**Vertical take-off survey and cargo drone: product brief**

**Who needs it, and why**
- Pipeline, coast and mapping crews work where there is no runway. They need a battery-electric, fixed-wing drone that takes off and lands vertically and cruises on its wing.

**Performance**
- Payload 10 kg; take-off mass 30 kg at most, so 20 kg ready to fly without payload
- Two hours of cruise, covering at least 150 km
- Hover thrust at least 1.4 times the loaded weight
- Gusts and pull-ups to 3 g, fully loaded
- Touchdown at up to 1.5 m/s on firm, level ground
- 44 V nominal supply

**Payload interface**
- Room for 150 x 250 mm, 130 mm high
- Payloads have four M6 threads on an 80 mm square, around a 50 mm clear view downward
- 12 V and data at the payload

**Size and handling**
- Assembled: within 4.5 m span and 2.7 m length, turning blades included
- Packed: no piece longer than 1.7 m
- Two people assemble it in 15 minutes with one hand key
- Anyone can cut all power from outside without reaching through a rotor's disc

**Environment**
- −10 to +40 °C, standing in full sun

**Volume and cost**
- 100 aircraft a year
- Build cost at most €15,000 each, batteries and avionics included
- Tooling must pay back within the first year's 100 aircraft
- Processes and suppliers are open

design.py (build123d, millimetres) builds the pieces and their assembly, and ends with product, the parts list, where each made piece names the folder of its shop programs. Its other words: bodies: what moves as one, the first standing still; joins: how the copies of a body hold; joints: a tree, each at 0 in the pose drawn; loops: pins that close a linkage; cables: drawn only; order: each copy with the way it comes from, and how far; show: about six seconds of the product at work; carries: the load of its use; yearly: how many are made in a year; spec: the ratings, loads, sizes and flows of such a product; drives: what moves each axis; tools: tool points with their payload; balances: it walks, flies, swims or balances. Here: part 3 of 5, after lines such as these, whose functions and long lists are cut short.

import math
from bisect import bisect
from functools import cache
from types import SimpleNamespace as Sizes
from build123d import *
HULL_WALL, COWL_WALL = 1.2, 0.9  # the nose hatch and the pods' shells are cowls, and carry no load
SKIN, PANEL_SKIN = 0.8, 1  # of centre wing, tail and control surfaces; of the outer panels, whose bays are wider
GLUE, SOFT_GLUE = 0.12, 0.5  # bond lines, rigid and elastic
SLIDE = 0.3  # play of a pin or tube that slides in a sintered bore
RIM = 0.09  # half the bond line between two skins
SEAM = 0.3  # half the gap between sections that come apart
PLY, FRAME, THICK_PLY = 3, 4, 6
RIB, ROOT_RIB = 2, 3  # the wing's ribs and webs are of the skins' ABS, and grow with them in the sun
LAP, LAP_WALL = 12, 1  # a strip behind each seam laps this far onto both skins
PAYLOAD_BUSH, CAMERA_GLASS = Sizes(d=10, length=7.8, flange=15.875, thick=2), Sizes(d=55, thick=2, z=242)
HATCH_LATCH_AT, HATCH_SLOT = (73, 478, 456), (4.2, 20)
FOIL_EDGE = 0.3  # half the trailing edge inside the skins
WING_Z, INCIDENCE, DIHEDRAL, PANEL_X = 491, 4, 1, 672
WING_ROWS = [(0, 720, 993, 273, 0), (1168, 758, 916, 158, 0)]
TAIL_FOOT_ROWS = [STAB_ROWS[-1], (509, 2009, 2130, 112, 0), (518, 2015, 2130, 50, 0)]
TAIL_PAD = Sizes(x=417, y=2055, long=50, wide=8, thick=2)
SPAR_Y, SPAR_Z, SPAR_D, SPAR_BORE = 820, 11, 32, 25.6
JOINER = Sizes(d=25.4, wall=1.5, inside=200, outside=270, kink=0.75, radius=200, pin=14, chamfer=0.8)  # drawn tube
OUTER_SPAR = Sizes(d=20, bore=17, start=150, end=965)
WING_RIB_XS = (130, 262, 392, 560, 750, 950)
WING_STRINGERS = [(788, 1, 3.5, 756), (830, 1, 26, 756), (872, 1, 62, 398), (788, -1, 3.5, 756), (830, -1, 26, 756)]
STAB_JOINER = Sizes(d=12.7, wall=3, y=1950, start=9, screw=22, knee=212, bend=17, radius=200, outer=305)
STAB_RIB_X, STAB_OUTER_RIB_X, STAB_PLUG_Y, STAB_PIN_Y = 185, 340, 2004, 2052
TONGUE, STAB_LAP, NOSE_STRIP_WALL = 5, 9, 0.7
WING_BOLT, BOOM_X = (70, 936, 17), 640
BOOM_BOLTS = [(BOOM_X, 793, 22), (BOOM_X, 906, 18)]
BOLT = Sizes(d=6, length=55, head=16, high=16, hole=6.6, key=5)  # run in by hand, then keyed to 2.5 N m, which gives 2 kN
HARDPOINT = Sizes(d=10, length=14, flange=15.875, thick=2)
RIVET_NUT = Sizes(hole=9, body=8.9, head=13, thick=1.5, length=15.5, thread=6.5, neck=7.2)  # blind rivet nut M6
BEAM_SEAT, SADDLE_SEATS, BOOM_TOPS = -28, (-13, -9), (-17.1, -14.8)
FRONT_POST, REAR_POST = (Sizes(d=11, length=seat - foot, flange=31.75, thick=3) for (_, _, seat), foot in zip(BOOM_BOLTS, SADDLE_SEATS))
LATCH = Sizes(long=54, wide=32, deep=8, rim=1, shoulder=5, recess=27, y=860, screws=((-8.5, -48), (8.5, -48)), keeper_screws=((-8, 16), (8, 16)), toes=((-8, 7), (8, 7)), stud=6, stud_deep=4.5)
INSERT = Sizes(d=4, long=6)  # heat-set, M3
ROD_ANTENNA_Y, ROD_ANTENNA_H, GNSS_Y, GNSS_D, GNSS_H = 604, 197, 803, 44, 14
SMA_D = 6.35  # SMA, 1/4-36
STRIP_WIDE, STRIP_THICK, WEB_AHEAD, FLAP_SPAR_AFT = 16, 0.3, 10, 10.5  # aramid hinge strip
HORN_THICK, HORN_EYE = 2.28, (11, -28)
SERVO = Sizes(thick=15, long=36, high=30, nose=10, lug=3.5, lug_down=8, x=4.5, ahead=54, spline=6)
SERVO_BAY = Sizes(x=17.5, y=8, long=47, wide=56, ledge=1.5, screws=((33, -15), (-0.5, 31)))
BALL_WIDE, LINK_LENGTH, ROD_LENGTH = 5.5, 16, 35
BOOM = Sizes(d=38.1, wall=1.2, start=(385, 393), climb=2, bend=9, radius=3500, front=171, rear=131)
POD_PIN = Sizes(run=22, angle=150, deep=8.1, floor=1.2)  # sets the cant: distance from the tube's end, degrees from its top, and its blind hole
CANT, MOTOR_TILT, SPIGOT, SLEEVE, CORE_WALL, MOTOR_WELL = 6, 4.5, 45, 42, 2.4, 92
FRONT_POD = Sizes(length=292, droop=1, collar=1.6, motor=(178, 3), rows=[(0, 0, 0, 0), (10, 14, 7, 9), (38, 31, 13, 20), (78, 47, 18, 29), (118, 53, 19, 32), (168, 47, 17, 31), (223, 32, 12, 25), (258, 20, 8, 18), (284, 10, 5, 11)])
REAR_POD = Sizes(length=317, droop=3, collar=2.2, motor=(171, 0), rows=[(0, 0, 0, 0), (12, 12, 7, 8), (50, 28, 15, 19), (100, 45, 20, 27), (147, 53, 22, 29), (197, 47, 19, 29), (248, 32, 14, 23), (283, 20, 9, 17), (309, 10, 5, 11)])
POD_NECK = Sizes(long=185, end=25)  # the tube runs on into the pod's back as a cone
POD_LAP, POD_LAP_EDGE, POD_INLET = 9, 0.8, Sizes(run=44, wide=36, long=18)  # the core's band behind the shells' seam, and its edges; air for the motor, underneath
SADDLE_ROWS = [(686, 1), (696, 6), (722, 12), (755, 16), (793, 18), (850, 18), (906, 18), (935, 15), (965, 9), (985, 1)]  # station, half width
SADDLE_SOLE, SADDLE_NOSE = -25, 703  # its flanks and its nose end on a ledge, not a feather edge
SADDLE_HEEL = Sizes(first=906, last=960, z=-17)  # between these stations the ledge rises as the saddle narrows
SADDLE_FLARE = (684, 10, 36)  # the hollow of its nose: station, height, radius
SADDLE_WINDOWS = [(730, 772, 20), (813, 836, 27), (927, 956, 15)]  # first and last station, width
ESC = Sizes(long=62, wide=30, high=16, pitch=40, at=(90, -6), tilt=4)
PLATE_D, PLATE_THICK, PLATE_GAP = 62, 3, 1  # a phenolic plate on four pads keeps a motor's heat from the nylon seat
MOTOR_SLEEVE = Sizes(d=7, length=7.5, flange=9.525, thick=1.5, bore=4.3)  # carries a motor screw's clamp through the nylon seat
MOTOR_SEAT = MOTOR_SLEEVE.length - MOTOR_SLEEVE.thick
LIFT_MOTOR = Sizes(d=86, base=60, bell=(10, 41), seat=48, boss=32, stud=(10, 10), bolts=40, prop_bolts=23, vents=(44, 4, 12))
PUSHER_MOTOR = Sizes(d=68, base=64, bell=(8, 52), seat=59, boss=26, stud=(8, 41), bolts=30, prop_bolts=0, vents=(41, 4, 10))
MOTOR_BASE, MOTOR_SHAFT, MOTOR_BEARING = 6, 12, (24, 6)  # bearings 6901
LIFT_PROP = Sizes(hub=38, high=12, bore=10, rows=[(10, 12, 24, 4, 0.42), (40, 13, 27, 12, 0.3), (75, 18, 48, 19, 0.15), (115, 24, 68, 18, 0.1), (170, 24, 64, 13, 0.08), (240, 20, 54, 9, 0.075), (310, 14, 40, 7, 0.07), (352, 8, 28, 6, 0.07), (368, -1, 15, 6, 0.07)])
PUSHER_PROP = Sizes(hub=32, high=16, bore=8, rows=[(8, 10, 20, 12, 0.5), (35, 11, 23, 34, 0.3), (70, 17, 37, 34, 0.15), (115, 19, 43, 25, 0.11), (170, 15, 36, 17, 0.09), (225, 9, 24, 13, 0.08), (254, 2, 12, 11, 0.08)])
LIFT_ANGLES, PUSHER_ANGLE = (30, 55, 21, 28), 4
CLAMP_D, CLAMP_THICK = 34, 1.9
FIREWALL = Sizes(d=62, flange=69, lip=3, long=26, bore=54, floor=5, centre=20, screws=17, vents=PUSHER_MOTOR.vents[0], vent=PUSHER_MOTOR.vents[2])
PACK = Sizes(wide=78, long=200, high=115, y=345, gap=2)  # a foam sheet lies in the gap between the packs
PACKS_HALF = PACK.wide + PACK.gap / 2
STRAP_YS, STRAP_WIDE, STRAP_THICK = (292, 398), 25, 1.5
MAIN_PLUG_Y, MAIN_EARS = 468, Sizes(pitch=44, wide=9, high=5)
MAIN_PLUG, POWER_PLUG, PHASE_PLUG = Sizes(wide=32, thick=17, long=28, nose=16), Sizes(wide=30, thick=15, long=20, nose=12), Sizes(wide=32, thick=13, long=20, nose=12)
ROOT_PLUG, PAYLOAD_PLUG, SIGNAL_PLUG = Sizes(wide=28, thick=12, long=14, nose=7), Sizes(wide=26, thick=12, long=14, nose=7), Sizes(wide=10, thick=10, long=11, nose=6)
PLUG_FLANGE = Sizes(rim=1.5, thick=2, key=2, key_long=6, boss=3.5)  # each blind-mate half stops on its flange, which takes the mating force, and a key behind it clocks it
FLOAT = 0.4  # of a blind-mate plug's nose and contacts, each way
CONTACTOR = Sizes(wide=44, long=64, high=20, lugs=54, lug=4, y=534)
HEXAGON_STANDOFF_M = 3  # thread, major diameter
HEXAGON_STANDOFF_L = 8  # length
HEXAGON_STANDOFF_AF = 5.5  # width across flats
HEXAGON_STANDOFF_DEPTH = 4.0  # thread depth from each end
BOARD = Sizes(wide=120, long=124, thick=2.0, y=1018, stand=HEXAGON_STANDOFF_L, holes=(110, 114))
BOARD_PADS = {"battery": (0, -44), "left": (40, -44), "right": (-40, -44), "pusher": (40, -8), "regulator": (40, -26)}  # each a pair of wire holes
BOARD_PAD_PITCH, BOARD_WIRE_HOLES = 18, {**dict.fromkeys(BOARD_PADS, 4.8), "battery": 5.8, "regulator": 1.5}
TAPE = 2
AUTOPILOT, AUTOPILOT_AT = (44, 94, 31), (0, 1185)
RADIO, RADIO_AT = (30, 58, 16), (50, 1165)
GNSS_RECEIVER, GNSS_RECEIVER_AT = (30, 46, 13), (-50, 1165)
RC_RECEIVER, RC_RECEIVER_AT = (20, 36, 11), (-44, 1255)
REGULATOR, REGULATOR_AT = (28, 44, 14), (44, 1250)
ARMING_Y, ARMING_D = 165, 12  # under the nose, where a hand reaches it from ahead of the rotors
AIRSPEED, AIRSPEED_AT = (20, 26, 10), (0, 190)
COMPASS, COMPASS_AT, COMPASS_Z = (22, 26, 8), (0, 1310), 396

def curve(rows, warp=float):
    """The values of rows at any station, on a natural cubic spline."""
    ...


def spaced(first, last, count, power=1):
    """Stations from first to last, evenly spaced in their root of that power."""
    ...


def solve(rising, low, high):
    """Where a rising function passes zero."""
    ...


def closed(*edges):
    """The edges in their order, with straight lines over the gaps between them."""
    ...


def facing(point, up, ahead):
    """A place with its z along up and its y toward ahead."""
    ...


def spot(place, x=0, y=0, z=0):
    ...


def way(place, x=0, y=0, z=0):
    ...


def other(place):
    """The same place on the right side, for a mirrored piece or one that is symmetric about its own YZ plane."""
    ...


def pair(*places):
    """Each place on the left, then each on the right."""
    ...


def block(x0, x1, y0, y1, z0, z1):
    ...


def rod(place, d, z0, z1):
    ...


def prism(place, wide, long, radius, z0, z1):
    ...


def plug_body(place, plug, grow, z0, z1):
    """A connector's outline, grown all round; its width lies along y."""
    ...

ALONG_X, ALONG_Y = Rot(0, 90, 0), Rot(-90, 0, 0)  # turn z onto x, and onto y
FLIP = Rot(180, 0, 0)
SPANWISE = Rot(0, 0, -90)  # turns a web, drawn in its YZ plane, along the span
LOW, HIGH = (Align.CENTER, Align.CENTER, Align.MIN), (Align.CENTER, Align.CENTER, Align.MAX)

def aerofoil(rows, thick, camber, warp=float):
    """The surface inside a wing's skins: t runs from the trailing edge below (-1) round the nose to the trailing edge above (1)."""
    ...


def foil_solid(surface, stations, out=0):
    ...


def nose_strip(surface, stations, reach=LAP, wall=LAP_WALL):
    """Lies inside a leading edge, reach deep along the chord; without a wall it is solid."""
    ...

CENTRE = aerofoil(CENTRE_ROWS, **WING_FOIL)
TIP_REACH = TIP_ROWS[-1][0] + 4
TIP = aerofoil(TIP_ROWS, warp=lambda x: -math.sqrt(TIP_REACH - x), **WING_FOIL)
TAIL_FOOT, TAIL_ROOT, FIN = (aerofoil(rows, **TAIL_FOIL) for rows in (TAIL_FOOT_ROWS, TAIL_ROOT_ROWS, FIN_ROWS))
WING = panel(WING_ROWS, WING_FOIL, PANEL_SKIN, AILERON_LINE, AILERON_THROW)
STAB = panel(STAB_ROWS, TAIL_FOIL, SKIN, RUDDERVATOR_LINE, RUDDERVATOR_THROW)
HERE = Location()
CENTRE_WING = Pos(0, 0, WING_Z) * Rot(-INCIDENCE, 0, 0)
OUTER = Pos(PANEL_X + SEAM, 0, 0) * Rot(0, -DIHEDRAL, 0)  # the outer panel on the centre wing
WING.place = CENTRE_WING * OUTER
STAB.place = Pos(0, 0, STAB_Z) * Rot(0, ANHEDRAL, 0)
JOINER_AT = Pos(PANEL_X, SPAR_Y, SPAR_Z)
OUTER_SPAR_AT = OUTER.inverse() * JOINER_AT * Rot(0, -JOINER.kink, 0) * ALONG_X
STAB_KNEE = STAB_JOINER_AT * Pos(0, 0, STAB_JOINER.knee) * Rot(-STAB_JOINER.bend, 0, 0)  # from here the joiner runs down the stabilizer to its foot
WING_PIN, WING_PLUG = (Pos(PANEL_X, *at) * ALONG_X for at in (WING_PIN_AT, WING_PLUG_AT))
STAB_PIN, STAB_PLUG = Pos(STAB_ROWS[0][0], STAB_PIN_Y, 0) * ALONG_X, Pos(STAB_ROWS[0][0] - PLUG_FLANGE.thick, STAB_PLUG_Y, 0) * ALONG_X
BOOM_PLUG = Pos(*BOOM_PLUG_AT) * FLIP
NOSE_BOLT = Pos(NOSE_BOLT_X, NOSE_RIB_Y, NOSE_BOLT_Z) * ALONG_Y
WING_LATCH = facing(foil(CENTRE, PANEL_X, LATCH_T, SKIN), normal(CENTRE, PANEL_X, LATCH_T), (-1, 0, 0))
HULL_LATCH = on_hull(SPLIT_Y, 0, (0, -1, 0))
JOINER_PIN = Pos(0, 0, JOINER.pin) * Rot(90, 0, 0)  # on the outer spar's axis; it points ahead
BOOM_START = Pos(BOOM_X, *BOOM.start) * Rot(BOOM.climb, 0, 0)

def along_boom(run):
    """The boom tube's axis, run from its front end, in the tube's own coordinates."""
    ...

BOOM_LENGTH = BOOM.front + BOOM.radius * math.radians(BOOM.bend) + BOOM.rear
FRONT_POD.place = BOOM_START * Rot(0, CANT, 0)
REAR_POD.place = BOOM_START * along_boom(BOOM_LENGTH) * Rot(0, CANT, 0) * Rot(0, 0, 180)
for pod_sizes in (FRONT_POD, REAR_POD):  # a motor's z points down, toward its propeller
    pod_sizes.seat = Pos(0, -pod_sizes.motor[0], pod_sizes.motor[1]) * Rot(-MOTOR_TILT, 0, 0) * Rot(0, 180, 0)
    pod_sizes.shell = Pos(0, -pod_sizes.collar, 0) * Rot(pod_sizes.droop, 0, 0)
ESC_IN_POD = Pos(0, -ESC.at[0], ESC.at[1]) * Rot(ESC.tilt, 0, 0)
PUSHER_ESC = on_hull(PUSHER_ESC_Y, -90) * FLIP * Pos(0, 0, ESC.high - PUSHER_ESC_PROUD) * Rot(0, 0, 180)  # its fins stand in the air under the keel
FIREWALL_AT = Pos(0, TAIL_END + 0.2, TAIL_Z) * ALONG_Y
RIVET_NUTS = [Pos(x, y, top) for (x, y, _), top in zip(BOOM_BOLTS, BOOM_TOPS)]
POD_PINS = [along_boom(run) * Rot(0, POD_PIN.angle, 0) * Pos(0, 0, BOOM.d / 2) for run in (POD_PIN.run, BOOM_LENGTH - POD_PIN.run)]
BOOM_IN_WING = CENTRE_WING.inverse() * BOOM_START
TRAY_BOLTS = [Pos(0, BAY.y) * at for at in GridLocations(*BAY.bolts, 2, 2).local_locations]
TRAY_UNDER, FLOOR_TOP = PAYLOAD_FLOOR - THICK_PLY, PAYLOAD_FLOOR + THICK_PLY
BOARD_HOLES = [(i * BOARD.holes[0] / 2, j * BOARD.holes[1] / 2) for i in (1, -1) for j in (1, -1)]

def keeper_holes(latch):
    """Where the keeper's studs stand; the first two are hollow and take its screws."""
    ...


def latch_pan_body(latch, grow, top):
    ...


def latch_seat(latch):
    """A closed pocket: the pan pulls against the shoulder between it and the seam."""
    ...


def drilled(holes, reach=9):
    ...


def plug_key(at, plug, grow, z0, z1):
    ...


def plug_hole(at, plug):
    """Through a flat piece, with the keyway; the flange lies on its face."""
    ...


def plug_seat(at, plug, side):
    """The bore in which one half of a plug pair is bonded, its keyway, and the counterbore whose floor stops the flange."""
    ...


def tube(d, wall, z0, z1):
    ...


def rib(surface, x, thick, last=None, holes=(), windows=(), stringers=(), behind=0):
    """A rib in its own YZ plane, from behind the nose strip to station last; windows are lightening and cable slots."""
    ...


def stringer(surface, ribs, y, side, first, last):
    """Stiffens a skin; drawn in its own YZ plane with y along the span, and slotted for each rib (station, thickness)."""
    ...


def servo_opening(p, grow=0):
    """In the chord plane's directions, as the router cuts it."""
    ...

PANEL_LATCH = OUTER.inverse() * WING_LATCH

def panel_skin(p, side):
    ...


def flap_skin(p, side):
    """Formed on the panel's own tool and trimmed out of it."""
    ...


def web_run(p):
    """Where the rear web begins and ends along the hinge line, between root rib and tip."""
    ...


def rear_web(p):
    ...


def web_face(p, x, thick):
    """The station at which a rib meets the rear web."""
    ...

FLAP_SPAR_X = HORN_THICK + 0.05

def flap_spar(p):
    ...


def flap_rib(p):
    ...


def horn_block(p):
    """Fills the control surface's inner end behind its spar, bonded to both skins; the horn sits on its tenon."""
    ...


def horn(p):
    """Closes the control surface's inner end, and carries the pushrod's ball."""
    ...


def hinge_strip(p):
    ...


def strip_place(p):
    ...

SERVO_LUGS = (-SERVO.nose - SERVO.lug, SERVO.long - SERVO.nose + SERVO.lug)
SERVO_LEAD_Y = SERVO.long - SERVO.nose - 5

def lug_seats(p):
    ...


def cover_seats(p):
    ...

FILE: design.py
def servo_frame(p):
    with BuildPart() as part:
        add(prism(p.bay * Pos(SERVO_BAY.x, SERVO_BAY.y), SERVO_BAY.long, SERVO_BAY.wide, 4, -30, 30))
        add(foil_solid(p.surface, (p.root, p.tip), -GLUE), mode=Mode.INTERSECT)
        add(p.bay * block(-3, SERVO.x + SERVO.high + 2, -SERVO.nose - 0.4, SERVO.long - SERVO.nose + 0.4, -40, 40), mode=Mode.SUBTRACT)
        add([cut for at in lug_seats(p) for cut in (at * block(-4.5, 4.5, -4.5, 4.5, -2, 30), rod(at, 1.75, -9, 0))], mode=Mode.SUBTRACT)
        add([rod(at, 1.75, -9, 0) for at in cover_seats(p)], mode=Mode.SUBTRACT)
        add(rod(p.bay * Pos(0, SERVO_LEAD_Y, 0) * ALONG_X, 6, -10, 0), mode=Mode.SUBTRACT)
    return part.part


def servo_cover(p):
    with BuildPart() as cover:
        add(servo_opening(p, -0.4) & foil_solid(p.surface, (p.root, p.tip), p.skin))
        add(foil_solid(p.surface, (p.root, p.tip), -GLUE + 0.03), mode=Mode.SUBTRACT)
        add(prism(p.bay * Pos(HORN_THICK / 2, 6), 4, 28, 1.5, -40, 0), mode=Mode.SUBTRACT)  # the arm's slot
        add([cut for at in cover_seats(p) for cut in (rod(at, 2.4, -4, 1), rod(at, 4.8, 0, 2))], mode=Mode.SUBTRACT)
    return cover.part


def tongue(p):
    """Where a tip enters its panel; it stops ahead of the control surface."""
    return foil_solid(p.surface, (p.tip - TONGUE, p.tip + 1), -GLUE) & block(p.tip - 20, p.tip + 20, 0, spot(p.flap, p.length, -3).Y, -40, 40)


@cache
def make_left_wing_tip():
    stations = tuple(TIP_REACH - s for s in spaced(TIP_REACH - WING.tip - 2 * RIM, 4, 9, 2))
    with BuildPart() as tip:
        add([foil_solid(TIP, stations, WING.skin), tongue(WING)])
        add(Pos(0, 0.7, 0) * foil_solid(TIP, tuple(spaced(stations[0] + 1.5, stations[6], 10)), -0.2), mode=Mode.SUBTRACT)  # the wall is thicker at the swept nose
        add([rod(Pos(WING.tip, y, 6) * ALONG_X, 12, -9, 5) for y in (SPAR_Y - 28, SPAR_Y - 6, SPAR_Y + 16)], mode=Mode.SUBTRACT)
    return tip.part


@cache
def make_left_tail_foot():
    with BuildPart() as foot:
        add([foil_solid(TAIL_FOOT, tuple(spaced(STAB.tip + 2 * RIM, TAIL_FOOT_ROWS[-1][0], 4)), SKIN), tongue(STAB)])
        add([STAB.place.inverse() * block(300, 500, 1900, 2200, -30, TAIL_PAD.thick), rod(STAB_KNEE, STAB_JOINER.d + SLIDE, 0, STAB_JOINER.outer + 0.5)], mode=Mode.SUBTRACT)
    return foot.part


def make_tail_pad():
    with BuildPart() as pad:
        with BuildSketch():
            SlotOverall(TAIL_PAD.long, TAIL_PAD.wide, rotation=90)
        extrude(amount=TAIL_PAD.thick)
    return pad.part


@cache
def make_left_panel_rib():
    """The outer panel's root: joiner, pin, plug and the latch's seat."""
    pin, plug = OUTER.inverse() * WING_PIN, OUTER.inverse() * WING_PLUG
    with BuildPart() as part:
        add([block(WING.root, WING.root + 3, 700, 975, -20, 40), rod(OUTER_SPAR_AT, JOINER.d + 5, 2, 24), plug_body(plug, SIGNAL_PLUG, PLUG_FLANGE.boss, 2, SIGNAL_PLUG.long)])
        add([rod(pin, 14, -SEAM, 20), rod(OUTER.inverse() * JOINER_AT * ALONG_X, SPAR_D + 4, -SEAM, 2)])  # the latch draws these bosses against the boom rib
        add([PANEL_LATCH * block(-19, 19, -LATCH.long - 5, -2, -LATCH.deep - 2, 2), *[rod(PANEL_LATCH * Pos(x, y), 9, -LATCH.deep - 9, -2) for x, y in LATCH.screws]])
        add(foil_solid(WING.surface, (WING.root - 2, WING.tip), -GLUE), mode=Mode.INTERSECT)
        add([rod(OUTER_SPAR_AT, JOINER.d + 0.2, -5, 30), rod(OUTER_SPAR_AT * JOINER_PIN, 3.1, 0, 24), rod(pin, 8.2, -5, 30), *plug_seat(plug, SIGNAL_PLUG, 1), *latch_seat(PANEL_LATCH)], mode=Mode.SUBTRACT)
    return part.part


def wing_rib(x):
    spar, nose, last = spot(OUTER_SPAR_AT, z=x), WING.surface(x, 0).Y, web_face(WING, x, RIB)
    d = JOINER.d if x < JOINER.outside else OUTER_SPAR.d
    (front, *_), _, (rear, _, _, rear_end) = WING_STRINGERS[:3]
    windows = [(nose + LAP + 8, front - 6), *([(SPAR_Y + 19, rear - 6), (rear + 6, last - 6)] if x < rear_end else [(SPAR_Y + 17, last - 6)])]
    return rib(WING.surface, x, RIB, last, [(spar.Y, spar.Z, d + SLIDE)], [(first, end) for first, end in windows if end - first > 11], WING_STRINGERS, LAP + 0.5)


def wing_stringer(k):
    return stringer(WING.surface, [(x, RIB) for x in WING_RIB_XS], *WING_STRINGERS[k])


def make_wing_stringer_1():
    return wing_stringer(0)


def make_wing_stringer_2():
    return wing_stringer(1)


def make_wing_stringer_3():
    return wing_stringer(2)


def make_wing_stringer_4():
    return wing_stringer(3)


def make_wing_stringer_5():
    return wing_stringer(4)


WING_NOSE = Pos(0, WING_ROWS[0][1]) * Rot(0, 0, math.degrees(math.atan2(WING_ROWS[1][1] - WING_ROWS[0][1], WING.tip)))  # x runs along the leading edge

@cache
def make_left_wing_nose_strip():
    with BuildPart() as strip:
        add(WING_NOSE.inverse() * nose_strip(WING.surface, (WING.root, WING.tip), LAP + 4, NOSE_STRIP_WALL))
        add(block(WING.root + 4, WING.tip - TONGUE - 0.5, -5, LAP, -30, 30), mode=Mode.INTERSECT)
    return strip.part


def make_right_wing_nose_strip():
    return mirror(make_left_wing_nose_strip(), Plane.YZ)


def make_stabilizer_nose_strip():
    """The same above and below the chord, so it serves either side."""
    with BuildPart() as strip:
        add(nose_strip(STAB.surface, (STAB.root + THICK_PLY + 3, STAB.tip - TONGUE - 3), STAB_LAP))
    return strip.part


JOINER_HOLE = JOINER_AT.inverse() * OUTER * OUTER_SPAR_AT * JOINER_PIN


def make_wing_joiner():
    """A pin through its neutral axis clocks its kink in the panel rib."""
    with BuildPart() as joiner:
        with BuildLine(Plane.XZ) as path:
            FilletPolyline((-JOINER.inside, 0), (0, 0), (JOINER.outside * math.cos(math.radians(JOINER.kink)), JOINER.outside * math.sin(math.radians(JOINER.kink))), radius=JOINER.radius)
        with BuildSketch(Plane.YZ.offset(-JOINER.inside)):
            Circle(JOINER.d / 2)
            Circle(JOINER.d / 2 - JOINER.wall, mode=Mode.SUBTRACT)
        sweep(path=path.line)
        ends = joiner.edges().filter_by(GeomType.CIRCLE).filter_by(lambda edge: abs(edge.radius - JOINER.d / 2) < 0.01).sort_by(Axis.X)
        chamfer([ends[0], ends[-1]], JOINER.chamfer)
        add(rod(JOINER_HOLE, 3.1, -JOINER.d, JOINER.d), mode=Mode.SUBTRACT)
    return joiner.part


def make_spar_bush():
    """Centres the outer spar in the joiner."""
    return tube(JOINER.d - 2 * JOINER.wall - 0.2, (JOINER.d - 2 * JOINER.wall - OUTER_SPAR.d - 0.4) / 2, OUTER_SPAR.start, JOINER.outside)


def make_stabilizer_root_rib():
    x = STAB.root + THICK_PLY / 2
    with BuildPart() as part:
        add(rib(STAB.surface, x, THICK_PLY, None, [(STAB_JOINER.y, 0, STAB_JOINER.d + 0.2), (STAB_PIN_Y, 0, 4.2)]))
        add(plug_hole(Pos(-x, 0, 0) * STAB_PLUG, SIGNAL_PLUG), mode=Mode.SUBTRACT)
    return part.part


def make_stabilizer_rib():
    return rib(STAB.surface, STAB_RIB_X, FRAME, web_face(STAB, STAB_RIB_X, FRAME), [(STAB_JOINER.y, 0, STAB_JOINER.d + SLIDE)], [(STAB_JOINER.y + 42, STAB_JOINER.y + 76)], behind=STAB_LAP + 1)


def make_stabilizer_outer_rib():
    slant = math.radians(STAB_JOINER.bend)
    with BuildPart() as part:
        add(rib(STAB.surface, STAB_OUTER_RIB_X, PLY, web_face(STAB, STAB_OUTER_RIB_X, PLY), behind=STAB_LAP + 1))
        with BuildSketch(Plane.YZ):
            with Locations((STAB_JOINER.y + (STAB_OUTER_RIB_X - STAB_JOINER.knee) * math.tan(slant), 0)):
                SlotOverall((STAB_JOINER.d + SLIDE) / math.cos(slant) + PLY * math.tan(slant), STAB_JOINER.d + SLIDE)
        extrude(amount=PLY, both=True, mode=Mode.SUBTRACT)
    return part.part


def make_wing_rib_1():
    return wing_rib(WING_RIB_XS[0])


def make_wing_rib_2():
    return wing_rib(WING_RIB_XS[1])


def make_wing_rib_3():
    return wing_rib(WING_RIB_XS[2])


def make_wing_rib_4():
    return wing_rib(WING_RIB_XS[3])


def make_wing_rib_5():
    return wing_rib(WING_RIB_XS[4])


def make_wing_rib_6():
    return wing_rib(WING_RIB_XS[5])


def make_wing_rear_web():
    return rear_web(WING)


def make_aileron_spar():
    return flap_spar(WING)


def make_aileron_rib():
    return flap_rib(WING)


def make_aileron_horn():
    return horn(WING)


@cache
def make_left_aileron_horn_block():
    return horn_block(WING)


def make_right_aileron_horn_block():
    return mirror(make_left_aileron_horn_block(), Plane.YZ)


def make_aileron_hinge():
    return hinge_strip(WING)


@cache
def make_left_wing_upper_skin():
    return panel_skin(WING, 1)


def make_right_wing_upper_skin():
    return mirror(make_left_wing_upper_skin(), Plane.YZ)


@cache
def make_left_wing_lower_skin():
    return panel_skin(WING, -1)


def make_right_wing_lower_skin():
    return mirror(make_left_wing_lower_skin(), Plane.YZ)


@cache
def make_left_aileron_upper_skin():
    return flap_skin(WING, 1)


def make_right_aileron_upper_skin():
    return mirror(make_left_aileron_upper_skin(), Plane.YZ)


@cache
def make_left_aileron_lower_skin():
    return flap_skin(WING, -1)


def make_right_aileron_lower_skin():
    return mirror(make_left_aileron_lower_skin(), Plane.YZ)


@cache
def make_left_aileron_servo_frame():
    return servo_frame(WING)


def make_right_aileron_servo_frame():
    return mirror(make_left_aileron_servo_frame(), Plane.YZ)


@cache
def make_left_aileron_servo_cover():
    return servo_cover(WING)


def make_right_aileron_servo_cover():
    return mirror(make_left_aileron_servo_cover(), Plane.YZ)


def make_stabilizer_rear_web():
    return rear_web(STAB)


def make_ruddervator_spar():
    return flap_spar(STAB)


def make_ruddervator_rib():
    return flap_rib(STAB)


def make_ruddervator_horn():
    return horn(STAB)


@cache
def make_left_ruddervator_horn_block():
    return horn_block(STAB)


def make_right_ruddervator_horn_block():
    return mirror(make_left_ruddervator_horn_block(), Plane.YZ)


def make_ruddervator_hinge():
    return hinge_strip(STAB)


@cache
def make_left_stabilizer_upper_skin():
    return panel_skin(STAB, 1)


def make_right_stabilizer_upper_skin():
    return mirror(make_left_stabilizer_upper_skin(), Plane.YZ)


@cache
def make_left_stabilizer_lower_skin():
    return panel_skin(STAB, -1)


def make_right_stabilizer_lower_skin():
    return mirror(make_left_stabilizer_lower_skin(), Plane.YZ)


@cache
def make_left_ruddervator_upper_skin():
    return flap_skin(STAB, 1)


def make_right_ruddervator_upper_skin():
    return mirror(make_left_ruddervator_upper_skin(), Plane.YZ)


@cache
def make_left_ruddervator_lower_skin():
    return flap_skin(STAB, -1)


def make_right_ruddervator_lower_skin():
    return mirror(make_left_ruddervator_lower_skin(), Plane.YZ)


@cache
def make_left_ruddervator_servo_frame():
    return servo_frame(STAB)


def make_right_ruddervator_servo_frame():
    return mirror(make_left_ruddervator_servo_frame(), Plane.YZ)


@cache
def make_left_ruddervator_servo_cover():
    return servo_cover(STAB)


def make_right_ruddervator_servo_cover():
    return mirror(make_left_ruddervator_servo_cover(), Plane.YZ)


def make_right_wing_tip():
    return mirror(make_left_wing_tip(), Plane.YZ)


def make_right_tail_foot():
    return mirror(make_left_tail_foot(), Plane.YZ)


def make_right_panel_rib():
    return mirror(make_left_panel_rib(), Plane.YZ)


# ---------------------------------------------------------------- booms and pods

# The pod pins go into the outboard holes; epoxy is injected through the inboard ones.
BOOM_HOLES = [*[(BOOM_IN_WING.inverse() * at, RIVET_NUT.hole, 12) for at in RIVET_NUTS], *[(at, 3.1, 4) for at in pair(*POD_PINS)]]
BOOM_SLOT, BOOM_SLOT_PLAY = BOOM_IN_WING.inverse() * BOOM_PLUG * FLIP, 0.3


def boom_solid(d, bore=0):
    arc = BOOM.radius * math.radians(BOOM.bend)
    with BuildPart() as part:
        with BuildLine() as path:
            Line((0, 0, 0), spot(along_boom(BOOM.front)))
            ThreePointArc(*[spot(along_boom(BOOM.front + arc * k / 2)) for k in range(3)])
            Line(spot(along_boom(BOOM.front + arc)), spot(along_boom(BOOM_LENGTH)))
        with BuildSketch(Plane.XZ):
            Circle(d / 2)
            if bore:
                Circle(bore / 2, mode=Mode.SUBTRACT)
        sweep(path=path.line)
    return part.part


def make_boom_tube():
    with BuildPart() as part:
        add(boom_solid(BOOM.d, BOOM.d - 2 * BOOM.wall))
        add([*[rod(at, d, -deep, 5) for at, d, deep in BOOM_HOLES], plug_body(BOOM_SLOT, POWER_PLUG, BOOM_SLOT_PLAY, -20, 5)], mode=Mode.SUBTRACT)
    return part.part


@cache
def make_left_saddle():
    """Fairs the boom into the wing's underside and holds its plug; the bolts draw its two flat seats against the posts' flanges."""
    outline, heel, tail = [(BOOM_X + half, y) for y, half in SADDLE_ROWS], SADDLE_HEEL, SADDLE_ROWS[-1][0]
    with BuildPart() as saddle:
        with BuildSketch(Plane.XY.offset(SADDLE_SOLE)):
            add(Face(closed(Edge.make_spline(outline), Edge.make_spline([(2 * BOOM_X - x, y) for x, y in outline[::-1]]))))
        extrude(amount=-3 - SADDLE_SOLE, dir=(0, 0, 1))
        with BuildSketch(Plane.YZ.offset(BOOM_X)):
            Polygon((SADDLE_NOSE, SADDLE_SOLE), (heel.first, SADDLE_SOLE), (heel.last, heel.z), (tail, heel.z), (tail, 0), (SADDLE_NOSE, 0), align=None)
        extrude(amount=BOOM.d, both=True, mode=Mode.INTERSECT)
        add(foil_solid(CENTRE, tuple(spaced(BOOM_X - 25, PANEL_X + 5, 3)), SKIN + 0.5), mode=Mode.SUBTRACT)
        add([BOOM_IN_WING * boom_solid(BOOM.d + 2 * GLUE), rod(Pos(BOOM_X, *SADDLE_FLARE[:2]) * ALONG_X, 2 * SADDLE_FLARE[2], -30, 30)], mode=Mode.SUBTRACT)
        for (x, y, _), foot in zip(BOOM_BOLTS, SADDLE_SEATS):
            add([rod(Pos(x, y), RIVET_NUT.head + 0.4, -40, 0), rod(Pos(x, y), FRONT_POST.flange + SLIDE, foot, foot + 1),
                 Pos(x, y, foot + 1) * Solid.make_cone((FRONT_POST.flange + SLIDE) / 2, (FRONT_POST.flange + SLIDE) / 2 + 1, 6)], mode=Mode.SUBTRACT)
        add(plug_seat(BOOM_PLUG, POWER_PLUG, 1), mode=Mode.SUBTRACT)
        add([prism(Pos(BOOM_X, (first + last) / 2), wide, last - first, 6, -40, 0) for first, last, wide in SADDLE_WINDOWS], mode=Mode.SUBTRACT)
    return saddle.part


def make_right_saddle():
    return mirror(make_left_saddle(), Plane.YZ)


def pod_section(rows, run, depth):
    """Half width, height and depth of a pod at a distance from its tip, depth under its outside."""
    def slope(at, k):
        return math.atan2(rows(at * 1.001)[k] - rows(at)[k], at * 0.001)
    sources = [solve(lambda at: at + depth * math.sin(slope(at, k)) - run, 0.001, run + depth) if depth else run for k in range(3)]
    return [rows(at)[k] - depth * math.cos(slope(at, k)) for k, at in enumerate(sources)]


def pod_body(p, depth, past=0):
    """The pod's flattened drop and its neck, in the shells' frame."""
    rows, sections = curve(p.rows, math.sqrt), []
    for run in spaced(0.1, p.rows[-1][0] - depth, 20, 2):
        half, top, bottom = pod_section(rows, run + depth, depth)
        points = [(half * math.cos(turn), run + depth - p.length, math.sin(turn) * ((top + bottom) + (top - bottom) * math.tanh(4 * math.sin(turn))) / 2) for turn in spaced(0.1, 0.1 + 2 * math.pi, 32)[:-1]]
        sections.append(Wire([Edge.make_spline(points, periodic=True, parameters=list(range(33)))]))
    taper = (BOOM.d - POD_NECK.end) / 2 / POD_NECK.long
    neck = Solid.make_cone(BOOM.d / 2 - depth + past * taper, POD_NECK.end / 2 - depth, POD_NECK.long + past, Plane((0, past, 0), x_dir=(1, 0, -1), z_dir=(0, -1, 0)))
    return Solid.make_loft(sections).fuse(neck)


def motor_screws(p):
    return [p.seat * at for at in PolarLocations(LIFT_MOTOR.bolts / 2, 4, 45).local_locations]


def pod_holes(p):
    """In the upper shell, over the motor's screws."""
    return [(p.shell.inverse() * at * Pos(0, 0, -12) * FLIP, 8) for at in motor_screws(p)]


def pod_openings(p):
    """In the lower shell: the motor's well, cooling air for the speed controller, and the motor's air inlet."""
    bell, controller = spot(p.shell.inverse() * p.seat, z=28), spot(p.shell.inverse() * ESC_IN_POD, z=-ESC.high)
    return [rod(Pos(0, bell.Y), MOTOR_WELL, -50, 0), prism(Pos(0, controller.Y), ESC.wide + 2, ESC.long + 4, 4, -50, 0),
            prism(Pos(0, POD_INLET.run - p.length), POD_INLET.wide, POD_INLET.long, 8, -50, 0)]


def pod_shell(p, side):
    with BuildPart() as shell:
        add(pod_body(p, 0, 2))
        add(pod_body(p, COWL_WALL, 4), mode=Mode.SUBTRACT)
        add(block(-70, 70, -400, 0, *sorted((side * RIM, side * 60))), mode=Mode.INTERSECT)
        add(drilled(pod_holes(p)) if side > 0 else pod_openings(p), mode=Mode.SUBTRACT)
    return shell.part


def motor_vents(place):
    return [place * at for at in PolarLocations(LIFT_MOTOR.vents[0] / 2, LIFT_MOTOR.vents[1]).local_locations]


def pod_core(p):
    """Plugs into the boom tube; two cheeks run from its sleeve, past the speed controller, over the motor's seat. Its band backs the shells' seam."""
    spigot, cheek, depth = BOOM.d - 2 * BOOM.wall - 2 * GLUE, ESC.wide / 2 + 1.5, COWL_WALL + GLUE
    bosses = [ESC_IN_POD * Pos(0, side * ESC.pitch / 2) for side in (1, -1)]
    pins = pair(p.place.inverse() * BOOM_START * POD_PINS[p is REAR_POD])  # one for the left boom, one for the right
    inside = pod_body(p, depth + LAP_WALL + 0.1, 4)
    rims = (inside & block(-70, 70, -400, 0, POD_LAP_EDGE - POD_LAP, POD_LAP - POD_LAP_EDGE)).faces().sort_by(Axis.Z)
    with BuildPart() as band:
        add(p.shell * block(-70, 70, -400, -SLEEVE - 4, -POD_LAP, POD_LAP))
        add([p.shell * Solid.extrude(rim, (0, 0, 2 * side)) for rim, side in ((rims[-1], 1), (rims[0], -1))], mode=Mode.SUBTRACT)  # blunt edges
        add(block(-cheek - 1, cheek + 1, 16 - p.motor[0], PLATE_D - p.motor[0], 7, 30))  # a cap for the cheeks
        add(p.shell * inside, mode=Mode.SUBTRACT)
        add(p.shell * pod_body(p, depth + 0.03, 4), mode=Mode.INTERSECT)
    with BuildPart() as core:
        add([rod(ALONG_Y, 2 * cheek + 2 * CORE_WALL + 4, -SLEEVE - 10, 0), rod(p.seat, PLATE_D + 4, -MOTOR_SEAT, 0), *[rod(at, 13, -30, 0) for at in motor_screws(p)]])
        add([block(side * (cheek + CORE_WALL / 2) - CORE_WALL / 2, side * (cheek + CORE_WALL / 2) + CORE_WALL / 2, -14 - p.motor[0], -SLEEVE, -22, 30) for side in (1, -1)])
        add([block(-CORE_WALL / 2, CORE_WALL / 2, -p.motor[0], -SLEEVE, 3, 30), *[rod(at, 7.5, 0, 40) for at in bosses]])
        add([p.seat * block(-60, 60, y - 1, y + 1, 0.5 - MOTOR_SEAT, PLATE_THICK) for y in (-10, 10)])  # ties to the band
        add(p.shell * pod_body(p, depth, 4), mode=Mode.INTERSECT)
        add(band.part)
        add([rod(ALONG_Y, spigot, -0.3, SPIGOT - 1), ALONG_Y * Solid.make_cone(spigot / 2, spigot / 2 - 1, 1, Plane((0, 0, SPIGOT - 1)))])
        add(rod(ALONG_Y, BOOM.d, -4, -0.05) & p.shell * block(-30, 30, 2 * RIM, 9, -30, 30))  # collar
        add(ALONG_Y * Solid.make_cone(12.5, spigot / 2 - CORE_WALL, SLEEVE + 10.5, Plane((0, 0, -SLEEVE - 10.5))), mode=Mode.SUBTRACT)
        add([rod(ALONG_Y, spigot - 2 * CORE_WALL, 0, SPIGOT + 1), rod(p.seat, PLATE_D + 6, -PLATE_GAP, 20), rod(p.seat, LIFT_MOTOR.d + 4, PLATE_THICK + LIFT_MOTOR.bell[0] - 2, 70)], mode=Mode.SUBTRACT)
        add([rod(at, 12, -PLATE_GAP - 1, 0) for at in motor_screws(p)])  # pads
        add([rod(at, LIFT_MOTOR.vents[2], -MOTOR_SEAT - 0.5, 0) for at in motor_vents(p.seat)], mode=Mode.SUBTRACT)
        add([*[cut for at in motor_screws(p) for cut in (rod(at, MOTOR_SLEEVE.d + 0.2, -30, 1), rod(at, MOTOR_SLEEVE.flange + 0.4, -40, -MOTOR_SEAT))], *[rod(at, 2.3, -1, 9) for at in bosses]], mode=Mode.SUBTRACT)
        add([rod(at, 8, -POD_PIN.deep - POD_PIN.floor, -BOOM.wall - 1.2) for at in pins])
        add([rod(at, 3.1, -POD_PIN.deep, 1) for at in pins], mode=Mode.SUBTRACT)
    return core.part


@cache
def make_front_pod_upper_shell():
    return pod_shell(FRONT_POD, 1)


@cache
def make_front_pod_lower_shell():
    return pod_shell(FRONT_POD, -1)


@cache
def make_front_pod_core():
    return pod_core(FRONT_POD)


@cache
def make_rear_pod_upper_shell():
    return pod_shell(REAR_POD, 1)


@cache
def make_rear_pod_lower_shell():
    return pod_shell(REAR_POD, -1)


@cache
def make_rear_pod_core():
    return pod_core(REAR_POD)


def disc(d, thick, bore, circle, hole):
    with BuildPart() as part:
        with BuildSketch():
            Circle(d / 2)
            Circle(bore / 2, mode=Mode.SUBTRACT)
            with PolarLocations(circle / 2, 4, 45):
                Circle(hole / 2, mode=Mode.SUBTRACT)
        extrude(amount=thick)
    return part.part


def make_motor_plate():
    """Air passes from the pod's inlet through seat, plate and base, over the windings, and out of the bell."""
    with BuildPart() as plate:
        add(disc(PLATE_D, PLATE_THICK, 16, LIFT_MOTOR.bolts, 4.5))
        add([rod(at, LIFT_MOTOR.vents[2], -1, 9) for at in motor_vents(HERE)], mode=Mode.SUBTRACT)
    return plate.part


def make_propeller_clamp():
    return disc(CLAMP_D, CLAMP_THICK, LIFT_PROP.bore + 0.3, LIFT_MOTOR.prop_bolts, 3.4)


def make_power_board():
    with BuildPart() as board:
        with BuildSketch():
            RectangleRounded(BOARD.wide, BOARD.long, 4)
            with Locations(*BOARD_HOLES):
                Circle(1.6, mode=Mode.SUBTRACT)
            for name, at in BOARD_PADS.items():
                with Locations(at):
                    with GridLocations(BOARD_PAD_PITCH, 1, 2, 1):
                        Circle(BOARD_WIRE_HOLES[name] / 2, mode=Mode.SUBTRACT)
        extrude(amount=BOARD.thick)
    return board.part


# ---------------------------------------------------------------- bought units

def bearing_heights(m):
    return 2, m.bell[1] - 5 - MOTOR_BEARING[1]


def motor_base(m):
    """The mounting face lies on z = 0; the bell and the propeller lie toward +z."""
    with BuildPart() as base:
        Cylinder(m.base / 2, MOTOR_BASE, align=LOW)
        with PolarLocations(m.vents[0] / 2, m.vents[1]):  # air, and the pusher's phase leads
            Cylinder(m.vents[2] / 2, 20, mode=Mode.SUBTRACT)
        Cylinder(15, m.bell[1] - 5, align=LOW)
        with PolarLocations(m.bolts / 2, 4, 45):
            Cylinder(2, MOTOR_BASE, align=LOW, mode=Mode.SUBTRACT)
        add([rod(HERE, MOTOR_SHAFT + 8, -1, 60), rod(HERE, MOTOR_BEARING[0], -1, bearing_heights(m)[0] + MOTOR_BEARING[1]), rod(HERE, MOTOR_BEARING[0], bearing_heights(m)[1], 60)], mode=Mode.SUBTRACT)
    return base.part


def motor_stator(m):
    with BuildPart() as stator:
        with BuildSketch(Plane.XY.offset(m.bell[0] + 2)):
            Circle(m.d / 2 - 5)
            Circle(15, mode=Mode.SUBTRACT)
            with PolarLocations(m.d / 2 - 9, 18):  # between the coils
                Rectangle(12, 2, mode=Mode.SUBTRACT)
        extrude(amount=m.bell[1] - m.bell[0] - 8)
    return stator.part


def motor_bell(m):
    with BuildPart() as bell:
        add(rod(HERE, m.d, *m.bell))
        chamfer(bell.edges().sort_by(Axis.Z)[-1], 2)
        add(rod(HERE, m.d - 9, 0, m.bell[1] - 3), mode=Mode.SUBTRACT)
        with Locations((0, 0, m.bell[1])):
            with PolarLocations((m.d + m.boss) / 4 - 2, 6):  # air
                Cylinder(m.d / 11, 8, mode=Mode.SUBTRACT)
        add([rod(HERE, m.boss, m.bell[1] - 1, m.seat), rod(HERE, MOTOR_SHAFT - 0.04, 1, m.seat), rod(HERE, m.stud[0], m.seat - 1, m.seat + m.stud[1])])
        if m.prop_bolts:
            with Locations((0, 0, m.seat)):
                with PolarLocations(m.prop_bolts / 2, 4, 45):
                    Cylinder(1.5, 16, mode=Mode.SUBTRACT)
    return bell.part


def make_lift_motor_base():
    return motor_base(LIFT_MOTOR)


def make_lift_motor_stator():
    return motor_stator(LIFT_MOTOR)


def make_lift_motor_bell():
    return motor_bell(LIFT_MOTOR)


def make_pusher_motor_base():
    return motor_base(PUSHER_MOTOR)


def make_pusher_motor_stator():
    return motor_stator(PUSHER_MOTOR)


def make_pusher_motor_bell():
    return motor_bell(PUSHER_MOTOR)


def make_motor_bearing():
    return tube(MOTOR_BEARING[0], (MOTOR_BEARING[0] - MOTOR_SHAFT) / 2, 0, MOTOR_BEARING[1])


def propeller(p, screws=0):
    """Turns right-handed about z, and blows toward +z."""
    section, sections = aerofoil([(0, 0, 1, 1, 0), (1, 0, 1, 1, 0)], 1, 0), []
    for radius, lead, chord, pitch, thick in p.rows:
        points = [Vector(0, lead - chord * t * t, chord * (thick * (section(0, t).Z - FOIL_EDGE * t**3) - 0.12 * t * t * (1 - t * t)) + 0.3 * t**3) for t in spaced(-1, 1, 12)]
        sections.append(Pos(radius, 0, p.high / 2) * Rot(-pitch, 0, 0) * closed(Edge.make_spline(points, parameters=list(range(13)))))
    blade = Solid.make_loft(sections).cut(rod(HERE, p.hub - 2, -30, 40))
    with BuildPart() as prop:
        Cylinder(p.hub / 2, p.high, align=LOW)
        add([blade, Rot(0, 0, 180) * blade])
        Cylinder(p.bore / 2 + 0.05, 60, mode=Mode.SUBTRACT)
        if screws:
            with PolarLocations(screws / 2, 4, 45):
                Cylinder(1.6, 60, mode=Mode.SUBTRACT)
    return prop.part


@cache
def make_clockwise_propeller():
    return propeller(LIFT_PROP, LIFT_MOTOR.prop_bolts)


def make_anticlockwise_propeller():
    return mirror(make_clockwise_propeller(), Plane.YZ)


def make_pusher_propeller():
    return propeller(PUSHER_PROP)


@cache
def make_speed_controller():
    """Its mounting face lies on z = 0, its fins below."""
    with BuildPart() as esc:
        add(prism(HERE, ESC.wide, ESC.long, 2, -ESC.high, 0))
        with Locations((0, 0, -ESC.high)):
            with Locations(*[(side * x, 0) for x in (5.5, 9, 12.5) for side in (1, -1)]):
                Box(1.8, ESC.long + 2, 8, mode=Mode.SUBTRACT)
        with GridLocations(1, ESC.pitch, 1, 2):
            Cylinder(1.6, 60, mode=Mode.SUBTRACT)
        add([rod(Pos(0, side * ESC.pitch / 2), 6.4, -30, -13) for side in (1, -1)], mode=Mode.SUBTRACT)
    return esc.part


def make_servo_case():
    """Its output's axis is z; it lies flat, with x through its thickness."""
    with BuildPart() as case:
        add(prism(Pos(0, SERVO.long / 2 - SERVO.nose), SERVO.thick, SERVO.long, 1.5, -SERVO.high, 0))
        with BuildSketch(Plane.YZ):
            with Locations((sum(SERVO_LUGS) / 2, -SERVO.lug_down)):
                SlotCenterToCenter(SERVO_LUGS[1] - SERVO_LUGS[0], 7)
            with Locations(*[(y, -SERVO.lug_down) for y in SERVO_LUGS]):
                Circle(1.2, mode=Mode.SUBTRACT)
        extrude(amount=1, both=True)
        Cylinder(SERVO.spline / 2 + 0.05, 12, mode=Mode.SUBTRACT)
    return case.part


ARM_LENGTH = math.hypot(*HORN_EYE)


def make_servo_output():
    """The 25-tooth spline with its arm, which points along y."""
    with BuildPart() as output:
        add(rod(HERE, SERVO.spline, -5.9, SERVO.x))
        with BuildSketch(Plane.XY.offset(SERVO.x - HORN_THICK)):
            Circle(4.5)
            Polygon((-3.5, 0), (3.5, 0), (2.5, ARM_LENGTH), (-2.5, ARM_LENGTH), align=None)
            with Locations((0, ARM_LENGTH)):
                Circle(2.8)
                Circle(1, mode=Mode.SUBTRACT)
        extrude(amount=HORN_THICK)
    return output.part


def make_link_ball():
    with BuildPart() as ball:
        Sphere(2.4)
        Cylinder(1.7, BALL_WIDE)
        Cylinder(1.05, 10, mode=Mode.SUBTRACT)
    return ball.part


def make_link_socket():
    """Its ball's axis is z; its M3 shank points along y."""
    with BuildPart() as socket:
        Cylinder(3.5, 3)
        add([block(-1.8, 1.8, 2, 6, -1.5, 1.5), rod(ALONG_Y, 4.6, 5, LINK_LENGTH)])
        Sphere(2.45, mode=Mode.SUBTRACT)
        add(rod(ALONG_Y, 3, 8, LINK_LENGTH + 1), mode=Mode.SUBTRACT)
    return socket.part


def make_latch_pan():
    """The seam lies at y = 0, the skin's outside at z = 0; the keeper lies toward +y."""
    with BuildPart() as pan:
        add(latch_pan_body(HERE, 0, LATCH.rim))
        add(latch_pan_body(Pos(0, 0, 1), -1.5, 4), mode=Mode.SUBTRACT)
        add([rod(Pos(x, y), 3.2, -12, 0) for x, y in LATCH.screws], mode=Mode.SUBTRACT)
        add(rod(Pos(0, -12, -3) * ALONG_X, 3, -15, 15))  # the lever's pivot
    return pan.part


def make_latch_lever():
    """Shut past dead centre, with its draw hook round the keeper's lug."""
    with BuildPart() as lever:
        add(prism(Pos(0, -24), 20, 34, 3, -6, 1.2))
        add(block(-8.5, 8.5, -50, 0, -7, 0), mode=Mode.SUBTRACT)
        add(rod(Pos(0, -12, -3) * ALONG_X, 3.1, -15, 15), mode=Mode.SUBTRACT)
        add([prism(Pos(0, -6), 13, 36, 3, 2.2, 3.8), block(-6.5, 6.5, -22, -16, 1, 3)])
        add(block(-4.1, 4.1, -12, 9, 0, 5), mode=Mode.SUBTRACT)
    return lever.part


def make_latch_keeper():
    with BuildPart() as keeper:
        add([prism(Pos(0, 12), 25, 18, 4, 0.7, 2), block(-4, 4, 4, 9, 1, 4), *[rod(at, LATCH.stud, -LATCH.stud_deep, 1) for at in keeper_holes(HERE)]])
        add([rod(Pos(x, y), 3.2, -5, 5) for x, y in LATCH.keeper_screws], mode=Mode.SUBTRACT)
    return keeper.part


def make_hatch_latch():
    with BuildPart() as barrel:
        add(rod(ALONG_Y, 8, -18, 26))
        add([rod(ALONG_Y, 4.1, -20, 24), block(-1.6, 1.6, -1.6, 10, 0, 6)], mode=Mode.SUBTRACT)
    return barrel.part


def make_hatch_bolt():
    with BuildPart() as bolt:
        add([rod(ALONG_Y, 4, -27, 10), rod(HERE, 3, 0, 21)])
    return bolt.part


@cache
def make_thumb_bolt():
    with BuildPart() as bolt:
        add([rod(HERE, BOLT.d, -BOLT.length, 0), rod(HERE, BOLT.head - 3, 0, 5), rod(HERE, BOLT.head, 5, BOLT.high)])
        chamfer(bolt.edges().sort_by(Axis.Z)[-1], 1.5)
        with Locations((0, 0, BOLT.high)):
            with PolarLocations(BOLT.head / 2 + 0.6, 10):  # grip
                Cylinder(1.5, 2 * BOLT.high, mode=Mode.SUBTRACT)
        with BuildSketch(Plane.XY.offset(BOLT.high)):
            RegularPolygon(BOLT.key / 2, 6, major_radius=False)
        extrude(amount=-BOLT.key, mode=Mode.SUBTRACT)
    return bolt.part


def connector(plug, male, play=FLOAT, flanged=True):
    """The mating faces lie at z = 0, the socket below and the plug above; a flat on one flank keys the nose."""
    grow, side = -1.7 + play * (not male), 1 if male else -1
    with BuildPart() as nose:
        add(plug_body(HERE, plug, grow, -plug.nose - 0.5 * (not male), SEAM))
        add(block(plug.thick / 2 + grow - 1.2, 20, 0 if plug.wide > plug.thick else -20, 20, -30, 9), mode=Mode.SUBTRACT)
        if male:
            chamfer(nose.faces().sort_by(Axis.Z)[0].edges(), 0.8)
    with BuildPart() as part:
        body, flange, key = (sorted((side * SEAM, side * end)) for end in (plug.long, SEAM + PLUG_FLANGE.thick, SEAM + PLUG_FLANGE.key_long))
        add(plug_body(HERE, plug, 0, *body))
        if flanged:
            add([plug_body(HERE, plug, PLUG_FLANGE.rim, *flange), plug_key(HERE, plug, 0, *key)])
        add(nose.part, mode=Mode.ADD if male else Mode.SUBTRACT)
    return part.part


def make_power_plug():
    return connector(POWER_PLUG, True)


def make_power_socket():
    return connector(POWER_PLUG, False)


def make_signal_plug():
    return connector(SIGNAL_PLUG, True)


def make_signal_socket():
    return connector(SIGNAL_PLUG, False)


def make_phase_plug():
    return connector(PHASE_PLUG, True)


def make_phase_socket():
    return connector(PHASE_PLUG, False)


def make_root_plug():
    return connector(ROOT_PLUG, True)


def make_root_socket():
    return connector(ROOT_PLUG, False)


def make_main_plug():
    return connector(MAIN_PLUG, True, flanged=False)


def make_main_socket():
    """Its two ears stand on the sill plate, and have brass threads."""
    with BuildPart() as socket:
        with BuildSketch(Plane.XY.offset(-MAIN_EARS.high)):
            SlotCenterToCenter(MAIN_EARS.pitch, MAIN_EARS.wide, rotation=90)
            SlotOverall(MAIN_PLUG.wide - 1, MAIN_PLUG.thick - 1, rotation=90, mode=Mode.SUBTRACT)
            with GridLocations(1, MAIN_EARS.pitch, 1, 2):
                Circle(1.5, mode=Mode.SUBTRACT)
        extrude(amount=MAIN_EARS.high - SEAM)
        add(connector(MAIN_PLUG, False, 0, flanged=False))
    return socket.part


def make_antenna_socket():
    with BuildPart() as socket:
        add([rod(HERE, 10, -11, 0), rod(HERE, SMA_D, 0, 6)])
    return socket.part


def make_rod_antenna():
    with BuildPart() as antenna:
        with BuildSketch(Plane.XZ):
            Polygon((0, 0), (5.5, 0), (5.5, 14), (4.5, 15), (4.5, 22), (6, 24), (6, 110), (2.6, 160), (2.6, ROD_ANTENNA_H - 1), (1.6, ROD_ANTENNA_H), (0, ROD_ANTENNA_H), align=None)
        revolve(axis=Axis.Z)
        Cylinder(SMA_D / 2, 14, mode=Mode.SUBTRACT)
    return antenna.part


def make_gnss_antenna():
    with BuildPart() as antenna:
        Cylinder(GNSS_D / 2, GNSS_H, align=LOW)
        fillet(antenna.edges().sort_by(Axis.Z)[-1], 6)
        Cylinder(SMA_D / 2, 14, mode=Mode.SUBTRACT)
    return antenna.part


def housing(wide, long, high):
    """A boxed unit with keyed sockets in both ends."""
    with BuildPart() as box:
        Box(wide, long, high, align=LOW)
        fillet(box.edges().filter_by(Axis.Z), 2)
        with Locations((0, long / 2, high / 2), (0, -long / 2, high / 2)):
            Box(wide - 8, 1.5, 5, mode=Mode.SUBTRACT)
    return box.part


def make_autopilot():
    wide, long, high = AUTOPILOT
    with BuildPart() as unit:
        add(housing(wide, long, 16))
        Box(wide - 6, wide - 6, high, align=LOW)  # the damped inertial cube
    return unit.part


def make_data_radio():
    return housing(*RADIO)


def make_gnss_receiver():
    return housing(*GNSS_RECEIVER)


def make_control_receiver():
    return housing(*RC_RECEIVER)


def make_airspeed_sensor():
    return housing(*AIRSPEED)


def make_servo_regulator():
    return housing(*REGULATOR)


def make_payload_plug():
    return connector(PAYLOAD_PLUG, True)


def make_payload_socket():
    return connector(PAYLOAD_PLUG, False)


def make_compass():
    return housing(*COMPASS)

def make_contactor():
    with BuildPart() as unit:
        add(housing(CONTACTOR.wide, CONTACTOR.long, CONTACTOR.high))
        with BuildSketch():
            SlotCenterToCenter(CONTACTOR.lugs, 10)
            with GridLocations(CONTACTOR.lugs, 1, 2, 1):
                Circle(1.5, mode=Mode.SUBTRACT)
        extrude(amount=CONTACTOR.lug)
    return unit.part


def make_cable_bush():
    with BuildPart() as bush:
        add([rod(HERE, FIREWALL.vent - 0.1, 0, FIREWALL.floor - 0.2), rod(HERE, FIREWALL.vent + 2, -1.5, 0)])
        Cylinder(4.1, 20, mode=Mode.SUBTRACT)
    return bush.part


def make_tape_pad():
    with BuildPart() as pad:
        Box(18, 24, TAPE, align=LOW)
    return pad.part


def make_arming_switch():
    with BuildPart() as switch:
        add([rod(HERE, ARMING_D, -18, 0), rod(HERE, ARMING_D + 3, 0, 1.2), rod(HERE, ARMING_D - 3, 1.2, 2)])
    return switch.part


def make_battery_pack():
    with BuildPart() as pack:
        Box(PACK.wide, PACK.long, PACK.high, align=LOW)
        fillet(pack.edges().filter_by(Axis.Y), 3)
        with Locations((0, 0, PACK.high)):  # the keyed socket for the charger's balance and thermistor lead
            Box(24, 6, 14, mode=Mode.SUBTRACT)
            Box(3, 8, 14, align=(Align.CENTER, Align.MIN, Align.CENTER), mode=Mode.SUBTRACT)
    return pack.part


def make_pack_pad():
    with BuildPart() as pad:
        Box(PACK.gap, PACK.long - 20, PACK.high - 25)
    return pad.part


def make_battery_strap():
    with BuildPart() as strap:
        with BuildSketch(Plane.XZ):
            with Locations((0, (PACK.high - FRAME) / 2)):
                RectangleRounded(2 * (PACKS_HALF + STRAP_THICK) + 0.2, PACK.high + FRAME + 2 * STRAP_THICK, STRAP_THICK + 0.2)
                Rectangle(2 * PACKS_HALF + 0.2, PACK.high + FRAME, mode=Mode.SUBTRACT)
        extrude(amount=STRAP_WIDE / 2, both=True)
    return strap.part


def make_centre_spar():
    return tube(SPAR_D, (SPAR_D - SPAR_BORE) / 2, -PANEL_X + 1, PANEL_X - 1)


def make_outer_spar():
    return tube(OUTER_SPAR.d, (OUTER_SPAR.d - OUTER_SPAR.bore) / 2, OUTER_SPAR.start, OUTER_SPAR.end)


# ---------------------------------------------------------------- standard parts

def cap_screw(d, length):
    head, key = {2: (3.8, 1.5), 3: (5.5, 2.5), 4: (7, 3), 6: (10, 5)}[d]
    with BuildPart() as screw:
        add([rod(HERE, d, -length, 0), rod(HERE, head, 0, d)])
        with BuildSketch(Plane.XY.offset(d)):
            RegularPolygon(key / 2, 6, major_radius=False)
        extrude(amount=-0.55 * d, mode=Mode.SUBTRACT)
    return screw.part


def button_screw(length):
    with BuildPart() as screw:
        add([rod(HERE, 3, -length, 0), rod(HERE, 5.7, 0, 1.65)])
        fillet(screw.edges().sort_by(Axis.Z)[-1], 1.3)
        with BuildSketch(Plane.XY.offset(1.65)):
            RegularPolygon(1, 6, major_radius=False)
        extrude(amount=-1, mode=Mode.SUBTRACT)
    return screw.part


def tapping_screw(d, length):
    with BuildPart() as screw:
        with BuildSketch(Plane.XZ):
            Polygon((0, -length), (0.1 * d, -length), (d / 2, 0.8 * d - length), (d / 2, 0), (0.95 * d, 0), (0.95 * d, 0.48 * d), (0.63 * d, 0.83 * d), (0, 0.83 * d), align=None)
        revolve(axis=Axis.Z)
        with Locations((0, 0, 0.83 * d)):
            Box(d, 0.22 * d, d, mode=Mode.SUBTRACT)
            Box(0.22 * d, d, d, mode=Mode.SUBTRACT)
    return screw.part


def hexagon(flats, high, bore):
    with BuildPart() as part:
        with BuildSketch():
            RegularPolygon(flats / 2, 6, major_radius=False)
            Circle(bore / 2, mode=Mode.SUBTRACT)
        extrude(amount=high)
    return part.part


def make_hexagon_standoff_standoff():
    up = (Align.CENTER, Align.CENTER, Align.MIN)
    with BuildPart() as standoff:
        Cylinder(0.59 * HEXAGON_STANDOFF_AF, HEXAGON_STANDOFF_L, align=up)
        chamfer(standoff.edges().filter_by(GeomType.CIRCLE), 0.08 * HEXAGON_STANDOFF_AF)  # turned ends, which cut the hexagon's corners
        with BuildSketch():
            RegularPolygon(HEXAGON_STANDOFF_AF / 2, 6, major_radius=False, rotation=30)
        extrude(amount=HEXAGON_STANDOFF_L, mode=Mode.INTERSECT)
        with Locations((0, 0, 0), (0, 0, HEXAGON_STANDOFF_L - HEXAGON_STANDOFF_DEPTH)):
            Cylinder(HEXAGON_STANDOFF_M / 2, HEXAGON_STANDOFF_DEPTH, align=up, mode=Mode.SUBTRACT)  # threads, at their major diameter
    return standoff.part


def make_insert():
    return tube(INSERT.d, (INSERT.d - 3) / 2, -INSERT.long, 0)


def make_rivet_nut():
    """As sold; setting folds its neck to a collar inside the tube."""
    with BuildPart() as nut:
        Cylinder(RIVET_NUT.head / 2, RIVET_NUT.thick, align=LOW)
        Cylinder(RIVET_NUT.body / 2, RIVET_NUT.length - RIVET_NUT.thick, align=HIGH)
        chamfer(nut.faces().sort_by(Axis.Z)[0].edges(), 0.4)
        add([rod(HERE, BOLT.d, -30, 30), rod(HERE, RIVET_NUT.neck, RIVET_NUT.thick - RIVET_NUT.length + RIVET_NUT.thread, 30)], mode=Mode.SUBTRACT)
    return nut.part


def make_lock_nut():
    with BuildPart() as nut:
        add([hexagon(13, 6.8, 8), tube(12.2, 2.1, 6.8, 9.2)])
    return nut.part


def pin(d, z0, z1):
    with BuildPart() as part:
        add(rod(HERE, d, z0, z1))
        chamfer(part.edges().filter_by(GeomType.CIRCLE), d / 10)
    return part.part


# ---------------------------------------------------------------- assembly

def on_panels(places, *panels):
    """places(p) on the left wing and stabilizer, then on the right ones."""
    return pair(*[p.place * at for p in panels or (WING, STAB) for at in places(p)])


def on_circle(places, circle, z):
    return [place * Pos(0, 0, z) * at for place in places for at in PolarLocations(circle / 2, 4, 45).local_locations]


def in_centre_wing(*places):
    return pair(*[CENTRE_WING * at for at in places])


def eyes(p):
    """The balls' centres on the servo's arm and on the horn."""
    return [at * Pos(HORN_THICK + BALL_WIDE / 2, *HORN_EYE) * ALONG_X for at in (p.bay, p.hinge)]


def link_places(p):
    ends = [at.position for at in eyes(p)]
    return [facing(end, way(p.hinge, x=1), far - end) for end, far in zip(ends, ends[::-1])]


def servo_place(p):
    return p.bay * Pos(SERVO.x, 0, 0) * Rot(0, -90, 0)


def flap_places(p):
    return Sizes(skin=on_panels(lambda p: [p.flap], p), horn=on_panels(lambda p: [p.hinge * Pos(HORN_THICK / 2, 0, -p.rise)], p), strip=on_panels(lambda p: [strip_place(p)], p),
                 spar=on_panels(lambda p: [p.flap * Pos(FLAP_SPAR_X, FLAP_SPAR_AFT) * SPANWISE], p), web=on_panels(lambda p: [p.flap * Pos(web_run(p)[0], -WEB_AHEAD) * SPANWISE], p),
                 rib=on_panels(lambda p: [p.flap * Pos(p.length - RIB / 2, FLAP_SPAR_AFT + RIB / 2 + 0.05)], p))


AILERON, RUDDERVATOR = flap_places(WING), flap_places(STAB)
RIGHT_WING, RIGHT_STAB = other(WING.place), other(STAB.place)
PODS = pair(FRONT_POD.place, REAR_POD.place)
MOTOR_SEATS = pair(*[p.place * p.seat for p in (FRONT_POD, REAR_POD)])
LIFT_MOTORS = [at * Pos(0, 0, PLATE_THICK) for at in MOTOR_SEATS]
ROTORS = [at * Rot(0, 0, angle) for at, angle in zip(LIFT_MOTORS, LIFT_ANGLES)]
PUSHER_AT = FIREWALL_AT * Pos(0, 0, FIREWALL.lip)
PUSHER_HUB = PUSHER_AT * Pos(0, 0, PUSHER_MOTOR.seat) * Rot(0, 0, PUSHER_ANGLE)
CONTROLLERS = [*[at * ESC_IN_POD for at in PODS], PUSHER_ESC]
LATCHES = [*in_centre_wing(WING_LATCH), *pair(HULL_LATCH)]
HATCH_LATCHES = pair(Pos(*HATCH_LATCH_AT))
HARDPOINTS = [*pair(NOSE_BOLT * Pos(0, 0, HARDPOINT.length) * FLIP), *in_centre_wing(Pos(*WING_BOLT[:2], BEAM_SEAT - HARDPOINT.thick))]
PAYLOAD_BUSH_SEATS = [at * Pos(0, 0, FLOOR_TOP + PAYLOAD_BUSH.thick) * FLIP for at in TRAY_BOLTS]
